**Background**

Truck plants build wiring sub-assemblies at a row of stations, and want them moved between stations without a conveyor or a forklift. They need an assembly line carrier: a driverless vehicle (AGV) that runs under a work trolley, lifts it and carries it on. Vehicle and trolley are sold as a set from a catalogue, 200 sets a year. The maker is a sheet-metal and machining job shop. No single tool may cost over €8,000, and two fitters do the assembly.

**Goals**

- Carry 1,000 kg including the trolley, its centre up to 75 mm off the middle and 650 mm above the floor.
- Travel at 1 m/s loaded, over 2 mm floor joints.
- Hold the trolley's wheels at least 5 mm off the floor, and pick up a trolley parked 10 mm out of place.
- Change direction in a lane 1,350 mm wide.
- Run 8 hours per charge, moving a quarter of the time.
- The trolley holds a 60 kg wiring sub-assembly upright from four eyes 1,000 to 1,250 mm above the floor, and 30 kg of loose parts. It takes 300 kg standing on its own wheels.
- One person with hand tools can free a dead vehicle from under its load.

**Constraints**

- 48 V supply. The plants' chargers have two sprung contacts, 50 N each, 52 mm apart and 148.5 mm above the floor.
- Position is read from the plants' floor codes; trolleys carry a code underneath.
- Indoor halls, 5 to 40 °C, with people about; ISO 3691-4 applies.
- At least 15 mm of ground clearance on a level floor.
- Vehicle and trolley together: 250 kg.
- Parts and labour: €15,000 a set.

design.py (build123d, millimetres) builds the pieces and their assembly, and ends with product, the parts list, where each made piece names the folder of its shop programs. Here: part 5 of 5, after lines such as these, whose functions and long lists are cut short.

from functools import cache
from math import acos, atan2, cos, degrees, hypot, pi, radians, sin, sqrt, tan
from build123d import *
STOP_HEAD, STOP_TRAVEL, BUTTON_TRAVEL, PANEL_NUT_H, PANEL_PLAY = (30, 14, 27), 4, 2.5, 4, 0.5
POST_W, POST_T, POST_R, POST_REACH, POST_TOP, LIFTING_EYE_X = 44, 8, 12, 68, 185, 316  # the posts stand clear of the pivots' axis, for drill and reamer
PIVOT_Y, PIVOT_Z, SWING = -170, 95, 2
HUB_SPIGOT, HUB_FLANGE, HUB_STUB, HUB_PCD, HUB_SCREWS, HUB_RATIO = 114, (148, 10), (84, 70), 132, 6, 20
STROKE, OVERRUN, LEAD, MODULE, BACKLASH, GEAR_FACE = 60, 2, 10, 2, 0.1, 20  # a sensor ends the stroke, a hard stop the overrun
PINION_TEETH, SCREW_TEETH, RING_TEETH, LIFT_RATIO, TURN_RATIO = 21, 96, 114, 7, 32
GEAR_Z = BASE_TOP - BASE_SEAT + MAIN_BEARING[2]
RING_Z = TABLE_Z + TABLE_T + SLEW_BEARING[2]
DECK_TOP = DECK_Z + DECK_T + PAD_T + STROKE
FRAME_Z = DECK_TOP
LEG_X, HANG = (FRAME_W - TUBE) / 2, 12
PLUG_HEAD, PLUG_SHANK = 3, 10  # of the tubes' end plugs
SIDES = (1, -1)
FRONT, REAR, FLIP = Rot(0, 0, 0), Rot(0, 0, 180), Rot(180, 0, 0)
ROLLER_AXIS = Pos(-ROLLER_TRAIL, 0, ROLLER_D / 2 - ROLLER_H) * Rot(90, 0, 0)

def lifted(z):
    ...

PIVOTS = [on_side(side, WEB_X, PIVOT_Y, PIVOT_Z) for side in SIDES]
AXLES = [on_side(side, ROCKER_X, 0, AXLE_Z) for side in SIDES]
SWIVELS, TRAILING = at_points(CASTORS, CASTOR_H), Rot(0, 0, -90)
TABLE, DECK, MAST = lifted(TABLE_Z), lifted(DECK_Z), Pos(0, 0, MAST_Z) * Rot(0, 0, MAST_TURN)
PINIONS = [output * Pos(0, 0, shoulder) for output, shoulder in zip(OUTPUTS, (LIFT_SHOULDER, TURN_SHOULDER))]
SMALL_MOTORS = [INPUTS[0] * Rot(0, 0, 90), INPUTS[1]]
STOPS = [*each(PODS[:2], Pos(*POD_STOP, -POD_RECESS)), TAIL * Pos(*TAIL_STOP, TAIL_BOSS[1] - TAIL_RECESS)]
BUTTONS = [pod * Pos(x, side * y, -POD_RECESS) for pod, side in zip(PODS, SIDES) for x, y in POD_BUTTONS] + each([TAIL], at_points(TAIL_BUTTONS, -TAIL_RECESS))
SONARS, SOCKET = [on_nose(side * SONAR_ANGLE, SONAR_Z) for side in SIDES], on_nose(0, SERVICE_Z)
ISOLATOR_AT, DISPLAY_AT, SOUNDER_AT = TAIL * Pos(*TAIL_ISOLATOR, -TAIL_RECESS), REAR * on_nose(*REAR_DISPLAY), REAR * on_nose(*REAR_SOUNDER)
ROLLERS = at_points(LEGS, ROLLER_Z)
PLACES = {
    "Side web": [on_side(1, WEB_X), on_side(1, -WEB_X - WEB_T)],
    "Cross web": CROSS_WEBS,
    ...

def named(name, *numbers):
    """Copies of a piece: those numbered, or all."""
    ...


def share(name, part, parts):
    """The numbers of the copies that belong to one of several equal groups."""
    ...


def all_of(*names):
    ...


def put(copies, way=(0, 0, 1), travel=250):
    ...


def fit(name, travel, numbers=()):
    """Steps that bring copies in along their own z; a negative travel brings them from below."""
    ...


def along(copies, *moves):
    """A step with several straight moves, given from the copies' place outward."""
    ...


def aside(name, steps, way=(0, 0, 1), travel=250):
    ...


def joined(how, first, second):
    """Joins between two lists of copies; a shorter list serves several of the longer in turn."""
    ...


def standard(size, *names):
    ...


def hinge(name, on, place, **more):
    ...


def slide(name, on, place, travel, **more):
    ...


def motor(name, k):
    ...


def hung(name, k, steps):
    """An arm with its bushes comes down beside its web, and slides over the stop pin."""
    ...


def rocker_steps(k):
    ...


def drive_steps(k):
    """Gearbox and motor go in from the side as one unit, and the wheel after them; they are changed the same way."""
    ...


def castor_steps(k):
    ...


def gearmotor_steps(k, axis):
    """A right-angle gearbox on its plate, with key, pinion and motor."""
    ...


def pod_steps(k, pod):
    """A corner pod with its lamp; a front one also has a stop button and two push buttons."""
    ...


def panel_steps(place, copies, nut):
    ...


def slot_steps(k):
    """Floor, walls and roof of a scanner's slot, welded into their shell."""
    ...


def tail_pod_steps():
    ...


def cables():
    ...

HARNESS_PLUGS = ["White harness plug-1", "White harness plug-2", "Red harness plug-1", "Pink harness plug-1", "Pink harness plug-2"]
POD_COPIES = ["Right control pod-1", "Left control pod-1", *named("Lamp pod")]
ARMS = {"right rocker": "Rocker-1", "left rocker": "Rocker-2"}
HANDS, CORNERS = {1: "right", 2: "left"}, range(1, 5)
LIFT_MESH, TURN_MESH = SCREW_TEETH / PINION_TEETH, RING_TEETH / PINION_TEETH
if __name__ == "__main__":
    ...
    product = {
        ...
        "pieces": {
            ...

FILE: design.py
            **standard("ISO4762 M5x12", "Bracket screw"), **standard("ISO4762 M5x16", "Drive motor screw", "Lift gearbox screw", "Turn gearbox screw"),
            **standard("ISO4762 M5x25", "Main bearing screw"), **standard("ISO4762 M5x20", "Gear screw", "Foot screw"),
            **standard("ISO4762 M6x10", "Pin screw"), **standard("ISO4762 M6x12", "Hub screw"),
            **standard("ISO4762 M6x20", "Column screw", "Turn plate screw"), **standard("DIN137 M8", "Wave washer"), **standard("ISO10642 M8x30", "Cone screw"),
            **standard("ISO4762 M8x12", "Fixture screw"), **standard("ISO4762 M8x14", "Castor screw"), **standard("ISO4762 M8x20", "Deck screw"),
            **standard("ISO4762 M8x35", "Rod screw", "Slew screw"), **standard("ISO4762 M8x25", "Ring gear screw"),
            **standard("ISO4762 M8x30", "Wheel screw"), **standard("ISO4762 M8x80", "Pillar screw"), **standard("ISO4762 M10x16", "Keeper screw"),
            **standard("ISO7380 M5x10", "Shell screw", "Cover screw"), **standard("ISO10642 M5x35", "Pad screw"), **standard("ISO7380 M5x12", "End screw"),
            **standard("TAPPING 2.9x9.5", "Pod screw", "Tail pod screw", "Lamp screw"),
            **standard("ISO4017 M8x20", "Foot bolt"), **standard("ISO4017 M8x16", "Pedestal bolt"),
            **standard("ISO4017 M10x16", "Stud bolt"), **standard("ISO4017 M10x25", "Lug bolt"),
            **standard("ISO4032 M5", "Lug nut"), **standard("ISO4035 M8", "Eye nut"), **standard("ISO7040 M8", "Foot nut"), **standard("ISO4032 M10", "Fixture nut"),
            **standard("ISO4035 M8x1", "Sensor nut"), **standard("ISO2338 4x10", "Mast dowel"), **standard("ISO2338 8x16", "Turn plate dowel"), **standard("ISO2338 8x20", "Deck dowel"),
        },
        "bodies": {
            "chassis": ["Floor plate-1"],
            **{f"{hand} rocker": [ARMS[f"{hand} rocker"], f"Pivot sleeve-{k}", f"Hub housing-{k}", f"Castor seat-{k}", f"Seat gusset-{k}", f"Castor plate-{k}", *motor("Drive motor", k),
                                  *named("Pivot bush", *share("Pivot bush", k, 2)), *named("Castor screw", *share("Castor screw", k, 4)),
                                  *named("Hub screw", *share("Hub screw", k, 2)), *named("Drive motor screw", *share("Drive motor screw", k, 2))] for k, hand in HANDS.items()},
            **{f"{hand} wheel": [f"Hub drum-{k}", f"Wheel core-{k}", f"Wheel tread-{k}", *named("Wheel screw", *share("Wheel screw", k, 2))] for k, hand in HANDS.items()},
            **{f"{hand} rotor": [f"Drive motor rotor-{k}", f"Hub input-{k}", f"Hub collar screw-{k}"] for k, hand in HANDS.items()},
            **{f"swivel {k}": named("Castor fork", k) for k in CORNERS},
            **{f"castor {k}": named("Castor wheels", k) for k in CORNERS},
            "lift screw": all_of("Main bearing inner ring", "Screw gear", "Gear screw", "Ball screw", "Foot screw"),
            "lift pinion": ["Lift output-1", "Key-1", "Pinion-1", "End washer-1", "End screw-1"],
            "lift rotor": ["Servo rotor-1", "Lift input-1", "Lift collar screw-1"],
            "lift": [*all_of("Lift table", "Ball nut", "Tilt ring", "Nut screw", "Wave washer", "Guide rod", "Rod washer", "Rod screw", "Centring ring",
                             "Slewing bearing inner ring", "Slew screw", "Turn gearbox", "Turn gearbox screw", "Turn plate", "Turn plate screw", "Turn plate dowel"),
                     *motor("Servo", 2), *named("Servo screw", *share("Servo screw", 2, 2)), "Proximity sensor-3", "Sensor nut-5"],
            "turn pinion": ["Turn output-1", "Key-2", "Pinion-2", "End washer-2", "End screw-2"],
            "turn rotor": ["Servo rotor-2", "Turn input-1", "Turn collar screw-1"],
            "turn": all_of("Slewing bearing outer ring", "Ring gear", "Ring gear screw", "Skirt", "Deck", "Deck dowel", "Deck screw", "Deck pad", "Deck window",
                           "Locating cone", "Cone screw"),
            "trolley": [*all_of("Docking plate", "Side rail", "End rail", "Inner rail", "Cross rail", "Leg", "Leg gusset", "Foot plate", "Foot bolt", "Foot nut", "Bed rail",
                                "Bed bearer", "Stool", "Cap plate", "Side rest", "Clamp pad", "Pedestal boss", "Pedestal base", "Pedestal bolt", "Pedestal post",
                                "Pedestal top", "Parts tray", "Cradle", "Cradle cap", "Code plate", "Toggle clamp", "Clamp screw", "Fixture pan", "Fixture front", "Fixture back", "Fixture cheek",
                                "Fixture housing", "Fixture arm", "Fixture screw", "Short lug", "Long lug", "Lug bolt", "Stud bolt", "Fixture nut", "Harness screw",
                                "Rail plug", "Rest plug", "Arm plug"),
                        *named("Trolley castor plate", *CORNERS), *HARNESS_PLUGS],
            **{f"trolley swivel {k}": named("Trolley castor fork", k) for k in CORNERS},
            **{f"trolley castor {k}": named("Trolley castor wheel", k) for k in CORNERS},
            **{f"stop {k}": named("Stop head", k) for k in range(1, len(STOPS) + 1)},
            **{f"button {k}": named("Button cap", k) for k in range(1, len(BUTTONS))}, f"button {len(BUTTONS)}": ["Tow cap-1"],
            "isolator": ["Isolator knob-1"],
        },
        # Every screw in the running gear, the lift, the turntable and the fixture goes in with medium thread lock
        "joins": [
            *joined("weld", all_of("Side web", "Cross web", "Battery wall", "Rear web", "Shell post", "Nose tab", "Wheel guard", "Castor guard", "Lift base"), ["Floor plate-1"]),
            *joined("weld", named("Cross web"), ["Lift base-1"]), *joined("weld", named("Wheel guard"), named("Side web")),
            *joined("weld", named("Side web"), 2 * named("Cross web")), *joined("weld", named("Battery wall"), 2 * ["Cross web-2", "Rear web-1"]),
            *joined("weld", named("Side web"), ["Rear web-1"]), *joined("weld", 2 * named("Castor seat", 3, 4), [*named("Side web"), *2 * ["Rear web-1"]]),
            *joined("weld", [*named("Castor seat", 1, 2), *all_of("Seat gusset", "Pivot sleeve")], 3 * named("Rocker")),
            *joined("weld", named("Seat gusset"), named("Castor seat", 1, 2)),
            *joined("weld", named("Stop pin"), named("Side web")), *joined("press", named("Buffer"), named("Stop pin")),
            *joined("press", named("Pivot bush"), named("Pivot sleeve")), *joined("press", named("Guide bush"), named("Guide column")),
            ["Mast dowel-1", "Lift base-1", "press"], *joined("press", named("Deck dowel"), ["Ring gear-1"]),
            *joined("press", named("Turn plate dowel"), ["Lift table-1"]),
            *joined("overmould", named("Wheel tread", 1, 2), named("Wheel core")),
            *joined("clamp", named("Hub input", 1, 2), named("Drive motor rotor", 1, 2)), *joined("clamp", ["Lift input-1", "Turn input-1"], named("Servo rotor", 1, 2)),
            *joined("glue", named("Deck pad"), ["Deck-1"]), *joined("glue", all_of("Deck window", "Floor window"), all_of("Deck", "Camera mast")),
            *joined("glue", named("Lamp lens"), POD_COPIES), ["Cover seal-1", "Top cover-1", "glue"], ["Code plate-1", "Docking plate-1", "glue"],
            *joined("glue", named("Contact strip", 1, 2), ["Front shell-1", "Rear shell-1"]), *joined("glue", named("Flank strip"), named("Side panel")),
            *joined("weld", named("Slot shelf"), all_of("Front shell", "Rear shell")), *joined("weld", named("Slot wall"), 2 * named("Slot shelf", 1, 2) + 2 * named("Slot shelf", 3, 4)),
            *joined("weld", named("End rail"), 2 * named("Side rail")), *joined("weld", named("End rail"), 2 * named("Inner rail")),
            *joined("weld", named("Inner rail"), ["Docking plate-1"]),
            *joined("weld", named("Cross rail"), 4 * named("Inner rail", 2, 1)), *joined("weld", named("Cross rail"), 4 * named("Side rail", 2, 1)),
            *joined("weld", named("Leg"), 2 * named("Side rail", 2, 1)), *joined("weld", named("Leg"), named("Foot plate")),
            *joined("weld", named("Leg gusset"), named("Leg")),
            *joined("weld", named("Leg gusset"), [rail for k in CORNERS for rail in (*2 * named("Side rail", 1 + k % 2), f"Cross rail-{k}")]),
            *joined("weld", named("Bed rail"), 2 * named("End rail")), *joined("weld", named("Bed rail"), 2 * named("Bed bearer")),
            *joined("weld", named("Inner rail"), 2 * named("Bed bearer")),
            *joined("weld", named("Stool"), named("Bed bearer", 2, 3)), *joined("weld", named("Cap plate"), named("Stool")), *joined("weld", named("Cradle cap"), named("Cradle")),
            *joined("weld", named("Side rest"), ["Bed bearer-2", *named("Bed rail")]), ["Clamp pad-1", "Bed rail-1", "weld"],
            *joined("weld", named("Pedestal boss"), named("Bed bearer", 1, 2)), ["Fixture arm-1", "Fixture back-1", "weld"],
            *joined("weld", named("Pedestal post"), ["Pedestal base-1"]), *joined("weld", all_of("Pedestal post", "Cradle", "Parts tray"), ["Pedestal top-1"]),
            *joined("weld", all_of("Fixture front", "Fixture back", "Fixture cheek"), ["Fixture pan-1"]),
            *joined("weld", all_of("Fixture front", "Fixture back"), ["Fixture cheek-1"]), *joined("weld", all_of("Fixture front", "Fixture arm"), ["Fixture housing-1"]),
            *joined("press", all_of("Rail plug", "Rest plug"), all_of("Bed rail", "Side rest")), ["Arm plug-1", "Fixture arm-1", "press"],
        ],
        "joints": [
            *[hinge(arm, "chassis", pivot, range=[-SWING, SWING], holds_by="load") for arm, pivot in zip(ARMS, PIVOTS)],
            *[hinge(f"{hand} {part}", f"{hand} rocker", AXLES[k - 1]) for k, hand in HANDS.items() for part in ("wheel", "rotor")],
            *[hinge(f"swivel {k}", arm, SWIVELS[k - 1]) for k, arm in zip(CORNERS, [*ARMS, "chassis", "chassis"])],
            *[hinge(f"castor {k}", f"swivel {k}", PLACES["Castor wheels"][k - 1]) for k in CORNERS],
            slide("lift", "chassis", TABLE, [-STROKE - OVERRUN, OVERRUN]),
            hinge("lift screw", "chassis", Pos(0, 0, GEAR_Z)), hinge("lift pinion", "chassis", PINIONS[0] * FLIP), hinge("lift rotor", "chassis", SMALL_MOTORS[0]),
            hinge("turn", "lift", lifted(RING_Z)), hinge("turn pinion", "lift", PINIONS[1]), hinge("turn rotor", "lift", SMALL_MOTORS[1]),
            # The trolley only lies on the pads and over the cones, and is free once they are out
            slide("trolley", "turn", Pos(0, 0, DECK_TOP), [0, FRAME_Z], lifts_off=True, comes_out=True),
            *[hinge(f"trolley swivel {k}", "trolley", ROLLERS[k - 1]) for k in CORNERS],
            *[hinge(f"trolley castor {k}", f"trolley swivel {k}", PLACES["Trolley castor fork"][k - 1] * ROLLER_AXIS) for k in CORNERS],
            *[slide(f"stop {k}", "chassis", place, [-STOP_TRAVEL, 0]) for k, place in enumerate(STOPS, 1)],
            *[slide(f"button {k}", "chassis", place, [-BUTTON_TRAVEL, 0]) for k, place in enumerate(BUTTONS, 1)],
            hinge("isolator", "chassis", ISOLATOR_AT, range=[0, 90]),
        ],
        "stops": [
            *[{"joint": arm, "at": side * SWING, "between": [ARMS[arm], f"Buffer-{k}"]} for k, arm in enumerate(ARMS, 1) for side in SIDES],
            {"joint": "lift", "at": OVERRUN, "between": ["Ball nut-1", "Ball screw-1"]},
            {"joint": "lift", "at": -STROKE - OVERRUN, "between": ["Lift table-1", "Guide column-1"]},
            {"joint": "trolley", "at": 0, "between": ["Docking plate-1", "Deck pad-1"]},
        ],
        "couples": [
            *[{"follows": f"{hand} rotor", "drive": f"{hand} wheel", "ratio": HUB_RATIO, "between": [f"Hub input-{k}", f"Hub drum-{k}"], "unit": True} for k, hand in HANDS.items()],
            {"follows": "lift screw", "drive": "lift", "ratio": -360 / LEAD, "between": ["Ball screw-1", "Ball nut-1"], "unit": True},
            {"follows": "lift pinion", "drive": "lift screw", "ratio": -LIFT_MESH, "between": ["Pinion-1", "Screw gear-1"]},
            {"follows": "lift rotor", "drive": "lift pinion", "ratio": LIFT_RATIO, "between": ["Lift input-1", "Lift output-1"], "unit": True},
            {"follows": "turn pinion", "drive": "turn", "ratio": -TURN_MESH, "between": ["Pinion-2", "Ring gear-1"]},
            {"follows": "turn rotor", "drive": "turn pinion", "ratio": TURN_RATIO, "between": ["Turn input-1", "Turn output-1"], "unit": True},
        ],
        "rolls": {"along": [0, -1, 0], "wheels": [*[[f"{hand} wheel", f"Wheel tread-{k}"] for k, hand in HANDS.items()], *[[f"castor {k}", f"Castor wheels-{k}"] for k in CORNERS]]},
        # Turn: the motor would give 190 N m, the driver keeps to 160 and the load asks 120. The peak puts 55 N m and 2.8 kN on the gearbox,
        # and the brake 48 N m and 2.4 kN, against its 70 N m and 3.2 kN.
        "drives": [
            *[{"joint": f"{hand} wheel", "by": [f"Drive motor stator-{k}", f"Drive motor rotor-{k}"], "rated": 44, "peak": 130, "speed": 900, "brake": True} for k, hand in HANDS.items()],
            {"joint": "lift", "by": ["Servo stator-1", "Servo rotor-1"], "rated": 20000, "peak": 40000, "speed": 15, "brake": True},
            {"joint": "turn", "by": ["Servo stator-2", "Servo rotor-2"], "rated": 160, "peak": 300, "speed": 60, "brake": True},
        ],
        # The payload is the vehicle's, with whatever trolley it lifts. This trolley takes 300 kg when it stands on its own castors.
        "tools": [{"on": "Deck-1", "at": [0, 0, DECK_TOP], "payload_kg": 1000}],

        # Rails:
        #   48 V, 60 A: battery, two-pole isolator, fuse block, contactor, then a red and a black 10 mm2 lead from driver to driver and on to the
        #     brake chopper, which takes what a full battery can't. Lift and turn run only at standstill. The contactor precharges the drivers.
        #   48 V, 15 A: the two charge pads, through a diode that leaves them dead off the charger, their own fuse and the isolator to the battery.
        #   24 V, 5.5 A: the converter, fused 5 A on its 48 V side and ahead of the contactor. 3 A go to the drivers' logic, which feeds encoders,
        #     sensors and brakes and stays on in every stop; 2.5 A to the I/O board, whose 3 A fuse feeds the computer and the safety controller.
        #   5 V, 2 A: the computer's USB ports, for the cameras and the radio. The I/O board makes its own 5 V and 3.3 V.
        # Each servo (wheels 20 A, 60 A peak, on 4 mm2; lift and turn 11 A, 33 A peak, on 1.5 mm2) has its own driver: an orange cable carries the
        # phases and the brake, a grey one the encoder. The two lift sensors and the home sensor end on the switch inputs of their axis's driver.
        # Safety controller: front stop buttons, front strip (with the flank strips in series) and front scanner by their own leads; rear stop button, rear strip, rear scanner,
        # contactor coil and mirror contact, sounder, display, rear lamps and the battery's CAN (charge, current, temperature) by the trunk cable and
        # the junction box. Its bus cable carries CAN and the safe stop from driver to driver.
        # A scanner or strip calls a safe stop 1: the motors brake at 0.8 m/s2, and at standstill the torque goes off and the spring brakes close.
        # A stop button does the same and then opens the contactor. Only a fault leaves the stop to the brakes.
        # Loaded it runs at 1 m/s, backward at 0.3 m/s and onto the charger at 0.1 m/s. The scanners see ahead and behind, but not the flanks. So among
        # people the deck only turns against the chassis: the trolley keeps its heading while the vehicle spins under it, at 0.1 m/s at its contact strips.
        # The safety controller compares the turn's encoder with the wheels', and stops both if the trolley swings by 2 degrees. It lets the trolley swing,
        # at 22 deg/s, only in a fenced station whose light curtain is clear.
        # Rescue, with a stop button latched: a 6 mm key goes in behind the left side panel, through rocker and side web, into the lift motor's shaft.
        # The load is down after 40 turns and the cones are out after 155, with the tail's push button holding the lift's brake open, or slipping that brake.
        # The tow switch then stays in and keeps the wheels' brakes open, with the sounder on, while the vehicle is pushed away. Both work through
        # the logic cable; with a flat battery, a pack on the charge pads feeds them.
        # I/O board: front lamps, sonars and front buttons. Computer: scanner data, three cameras, radio and service socket. There is no fan.
        # The runs are tied every 150 mm, and the moving leads at their plug and to the side web; the ties are left out
        "cables": cables(),
        "order": [
            *put(["Floor plate-1"]), *put(["Lift base-1"]), *put(named("Castor guard")), *put(named("Side web")), *put(named("Cross web")), *put(named("Battery wall")), *put(["Rear web-1"]),
            *put(named("Castor seat", 3, 4), (0, 0, -1), 100),
            *put(all_of("Shell post", "Nose tab", "Wheel guard")), *fit("Stop pin", 30),
            *fit("Lifting eye", 20), *[step for k, end in enumerate(SIDES, 1) for step in along(named("Eye nut", 2 * k - 1, 2 * k), (0, 0, -10), (0, -end * POST_W, 0), (0, 0, 100))],
            *fit("Grommet", 15), *fit("Buffer", 25), *fit("Pivot shim", 10),
            *hung("right rocker", 1, rocker_steps(1)), *hung("left rocker", 2, rocker_steps(2)),
            *fit("Pivot pin", -70), *fit("Pin screw", 20), *fit("Keeper washer", 10), *fit("Keeper screw", 20), *put(["Mast dowel-1"], (0, 0, -1), 15),
            *[step for k in CORNERS for step in aside(f"guide {k}", [*put(named("Guide column", k)), *fit("Guide bush", -100, [2 * k - 1]), *fit("Guide bush", 40, [2 * k])])],
            *fit("Column screw", 25),
            *put(all_of("Main bearing outer ring", "Main bearing inner ring")), *fit("Main bearing screw", 35),
            *put(["Screw gear-1"]), *fit("Gear screw", 30), *put(all_of("Ball screw", "Ball nut")), *fit("Foot screw", 30),
            *fit("Motor pillar", 20),
            *aside("lift drive", [*put(["Motor plate-1"]), *gearmotor_steps(1, "Lift")]), *fit("Pillar screw", 85),
            *aside("lift sensors", [*put(["Sensor bracket-1"]), *fit("Proximity sensor", 20, [1, 2]), *fit("Sensor nut", 55, [1, 2, 3, 4])]),
            *fit("Bracket screw", 20), *put(["Tilt ring-1"]),
            *aside("table", [*put(["Lift table-1"]), *fit("Proximity sensor", 30, [3]), *fit("Sensor nut", 45, [5]),
                             *fit("Guide rod", -20), *fit("Rod washer", 20), *fit("Rod screw", 40),
                             *aside("turn drive", [*put(["Turn plate-1"]), *gearmotor_steps(2, "Turn")], (0, 1, 0), 80), *fit("Turn plate dowel", 60), *fit("Turn plate screw", 60)]),
            *fit("Wave washer", 20), *fit("Nut screw", 60), *put(["Centring ring-1"]),
            *aside("slewing ring", [*put(["Ring gear-1"]), *fit("Deck dowel", 20), *put(all_of("Slewing bearing outer ring", "Slewing bearing inner ring"), (0, 0, -1), 30),
                                    *fit("Ring gear screw", 35)]), *fit("Slew screw", 45),
            *put(["Skirt-1"]), *aside("deck", [*put(all_of("Deck")), *put(all_of("Deck window", "Locating cone", "Deck pad")), *fit("Cone screw", 35)]), *fit("Deck screw", 35),
            *aside("mast", [*put(["Camera mast-1"]), *put(["Code camera-1"]), *put(["Code camera-2"]), *fit("Camera screw", 15), *put(["Floor window-1"], (0, 0, -1), 10)],
                   (0, 0, -1), 215), *fit("Mast screw", 15),
            *drive_steps(1), *drive_steps(2), *[step for k in CORNERS for step in castor_steps(k)],
            *along(["Contactor-1", "Brake chopper-1"], (0, 0, 75), (0, 72, 0), (0, 0, 150)),
            *[step for k, side in enumerate(SIDES, 1) for step in along(named("Servo driver", k), (0, 0, 10), (-side * 5.5, 0, 0), (0, 0, 240))],
            *put(named("Servo driver", 3, 4)), *put(all_of("Charge diode", "Converter", "Fuse block", "Junction box", "Computer", "Laser scanner")), *fit("Unit screw", 15),
            *fit("Panel standoff", 20), *put(["Electronics panel-1"]), *fit("Front cover rest", 15), *put(all_of("Safety controller", "Radio")), *fit("Controller screw", 15),
            *fit("Board standoff", 15), *put(["IO board-1"]), *fit("Board screw", 10), *put(["Battery-1"]), *fit("Battery screw", 15),
            *aside("nose", [*put(["Front shell-1"]), *slot_steps(1),
                            *put(["Depth camera-1"], (0, 1, 0), 40), *fit("Depth camera screw", 12), *pod_steps(1, POD_COPIES[0]), *pod_steps(2, POD_COPIES[1]),
                            *panel_steps(SONARS[0], ["Sonar-1"], "Sonar nut-1"), *panel_steps(SONARS[1], ["Sonar-2"], "Sonar nut-2"),
                            *panel_steps(SOCKET, ["Service socket-1"], "Socket nut-1"), *put(["Contact strip-1"], (0, -1, 0), 200)], (0, -1, 0), 350),
            *aside("tail", [*put(["Rear shell-1"]), *slot_steps(2),
                            *aside("charge contacts", [*put(["Charge block-1"]), *fit("Charge pad", 10), *fit("Pad sleeve", -25), *fit("Pad screw", 40), *fit("Ring lug", 10),
                                                       *fit("Lug nut", 10)], (0, -1, 0), 40), *fit("Charge block screw", 12),
                            *pod_steps(3, POD_COPIES[2]), *pod_steps(4, POD_COPIES[3]), *tail_pod_steps(),
                            *panel_steps(DISPLAY_AT, ["Display-1"], "Display nut-1"), *panel_steps(SOUNDER_AT, ["Sounder-1"], "Sounder nut-1"),
                            *put(["Contact strip-2"], (0, 1, 0), 200)], (0, 1, 0), 350),
            *fit("Side panel", 30), *fit("Flank strip", 30), *fit("Shell screw", 15), *fit("Cover standoff", 15), *fit("Rear cover rest", 15),
            *aside("cover", [*put(["Top cover-1"]), {"put": ["Cover seal-1"], "in_place": "wound"}]), *fit("Cover screw", 15),
            *aside("trolley", [
                *put(["Docking plate-1"]), *put(named("Inner rail")), *put(named("End rail")), *put(named("Cross rail")), *put(named("Side rail")),
                *put(named("Leg"), (0, 0, -1), 30), *put(named("Leg gusset"), (0, 0, -1), 180), *put(named("Foot plate"), (0, 0, -1), 30),
                *put(named("Bed rail")), *put(named("Bed bearer")), *put(all_of("Stool", "Side rest", "Clamp pad", "Pedestal boss")), *put(named("Cap plate", *CORNERS)),
                *put(["Code plate-1"]), *fit("Rail plug", 15), *fit("Rest plug", 15, [1, 3, 4, 5, 6]), *along(named("Rest plug", 2), (-PLUG_SHANK - 1, 0, 0), (0, -100, 0)),
                *[step for k in CORNERS for step in put([f"Trolley castor {part}-{k}" for part in ("plate", "fork", "wheel")], (0, 0, -1), 30)],
                *put(named("Foot nut")[::2], (-1, 0, 0), 25), *put(named("Foot nut")[1::2], (1, 0, 0), 25), *fit("Foot bolt", 25),
                *aside("pedestal", [*put(["Pedestal base-1"]), *put(named("Pedestal post")), *put(["Pedestal top-1"]), *put(all_of("Cradle", "Parts tray")), *put(named("Cradle cap"))]),
                *fit("Pedestal bolt", 20), *put(named("Toggle clamp", 1)), *fit("Clamp screw", 250, [1, 2]),
                *put(named("Toggle clamp", 2), (0, -1, 0), 120), *along(named("Clamp screw", 3, 4), (0, 0, 100), (0, -150, 0)),
                *aside("fixture", [
                    *put(["Fixture pan-1"]), *put(["Fixture cheek-1"]), *put(all_of("Fixture front", "Fixture back")),
                    *aside("housing", [*put(["Fixture housing-1"]), *put(["Fixture arm-1"], (0, 1, 0), 40),
                                       *fit("Stud bolt", 20, [3, 4, 5]), *fit("Fixture nut", 20, [11, 12, 13])], (0, -1, 0), 400),
                    *put(["Arm plug-1"], (0, 1, 0), 15),
                    *fit("Short lug", 20), *fit("Long lug", 20), *fit("Lug bolt", 30), *fit("Stud bolt", 20, [1, 2]), *fit("Fixture nut", 20, range(1, 11)),
                    *put(HARNESS_PLUGS, (0, -1, 0), 40), *fit("Harness screw", 35)]),
                *fit("Fixture screw", 20)]),
        ],
        "show": [
            {"move": {"lift": -HANG}, "seconds": 0.6, "steady": True},
            {"move": {"lift": -STROKE, "trolley": STROKE - HANG}, "seconds": 1.2, "steady": True},
            {"move": {"lift": -HANG, "trolley": 0}, "seconds": 1.2, "steady": True},
            {"move": {"lift": 0}, "seconds": 0.6, "steady": True},
            {"light": True, "seconds": 0.3},
            {"move": {"roll": 700}, "seconds": 1.8},
            {"move": {"turn": 90}, "seconds": 4},
        ],
        "spec": {"grams": 250000, "volts": 48, "watts": 2300, "run_hours": 8},
    }
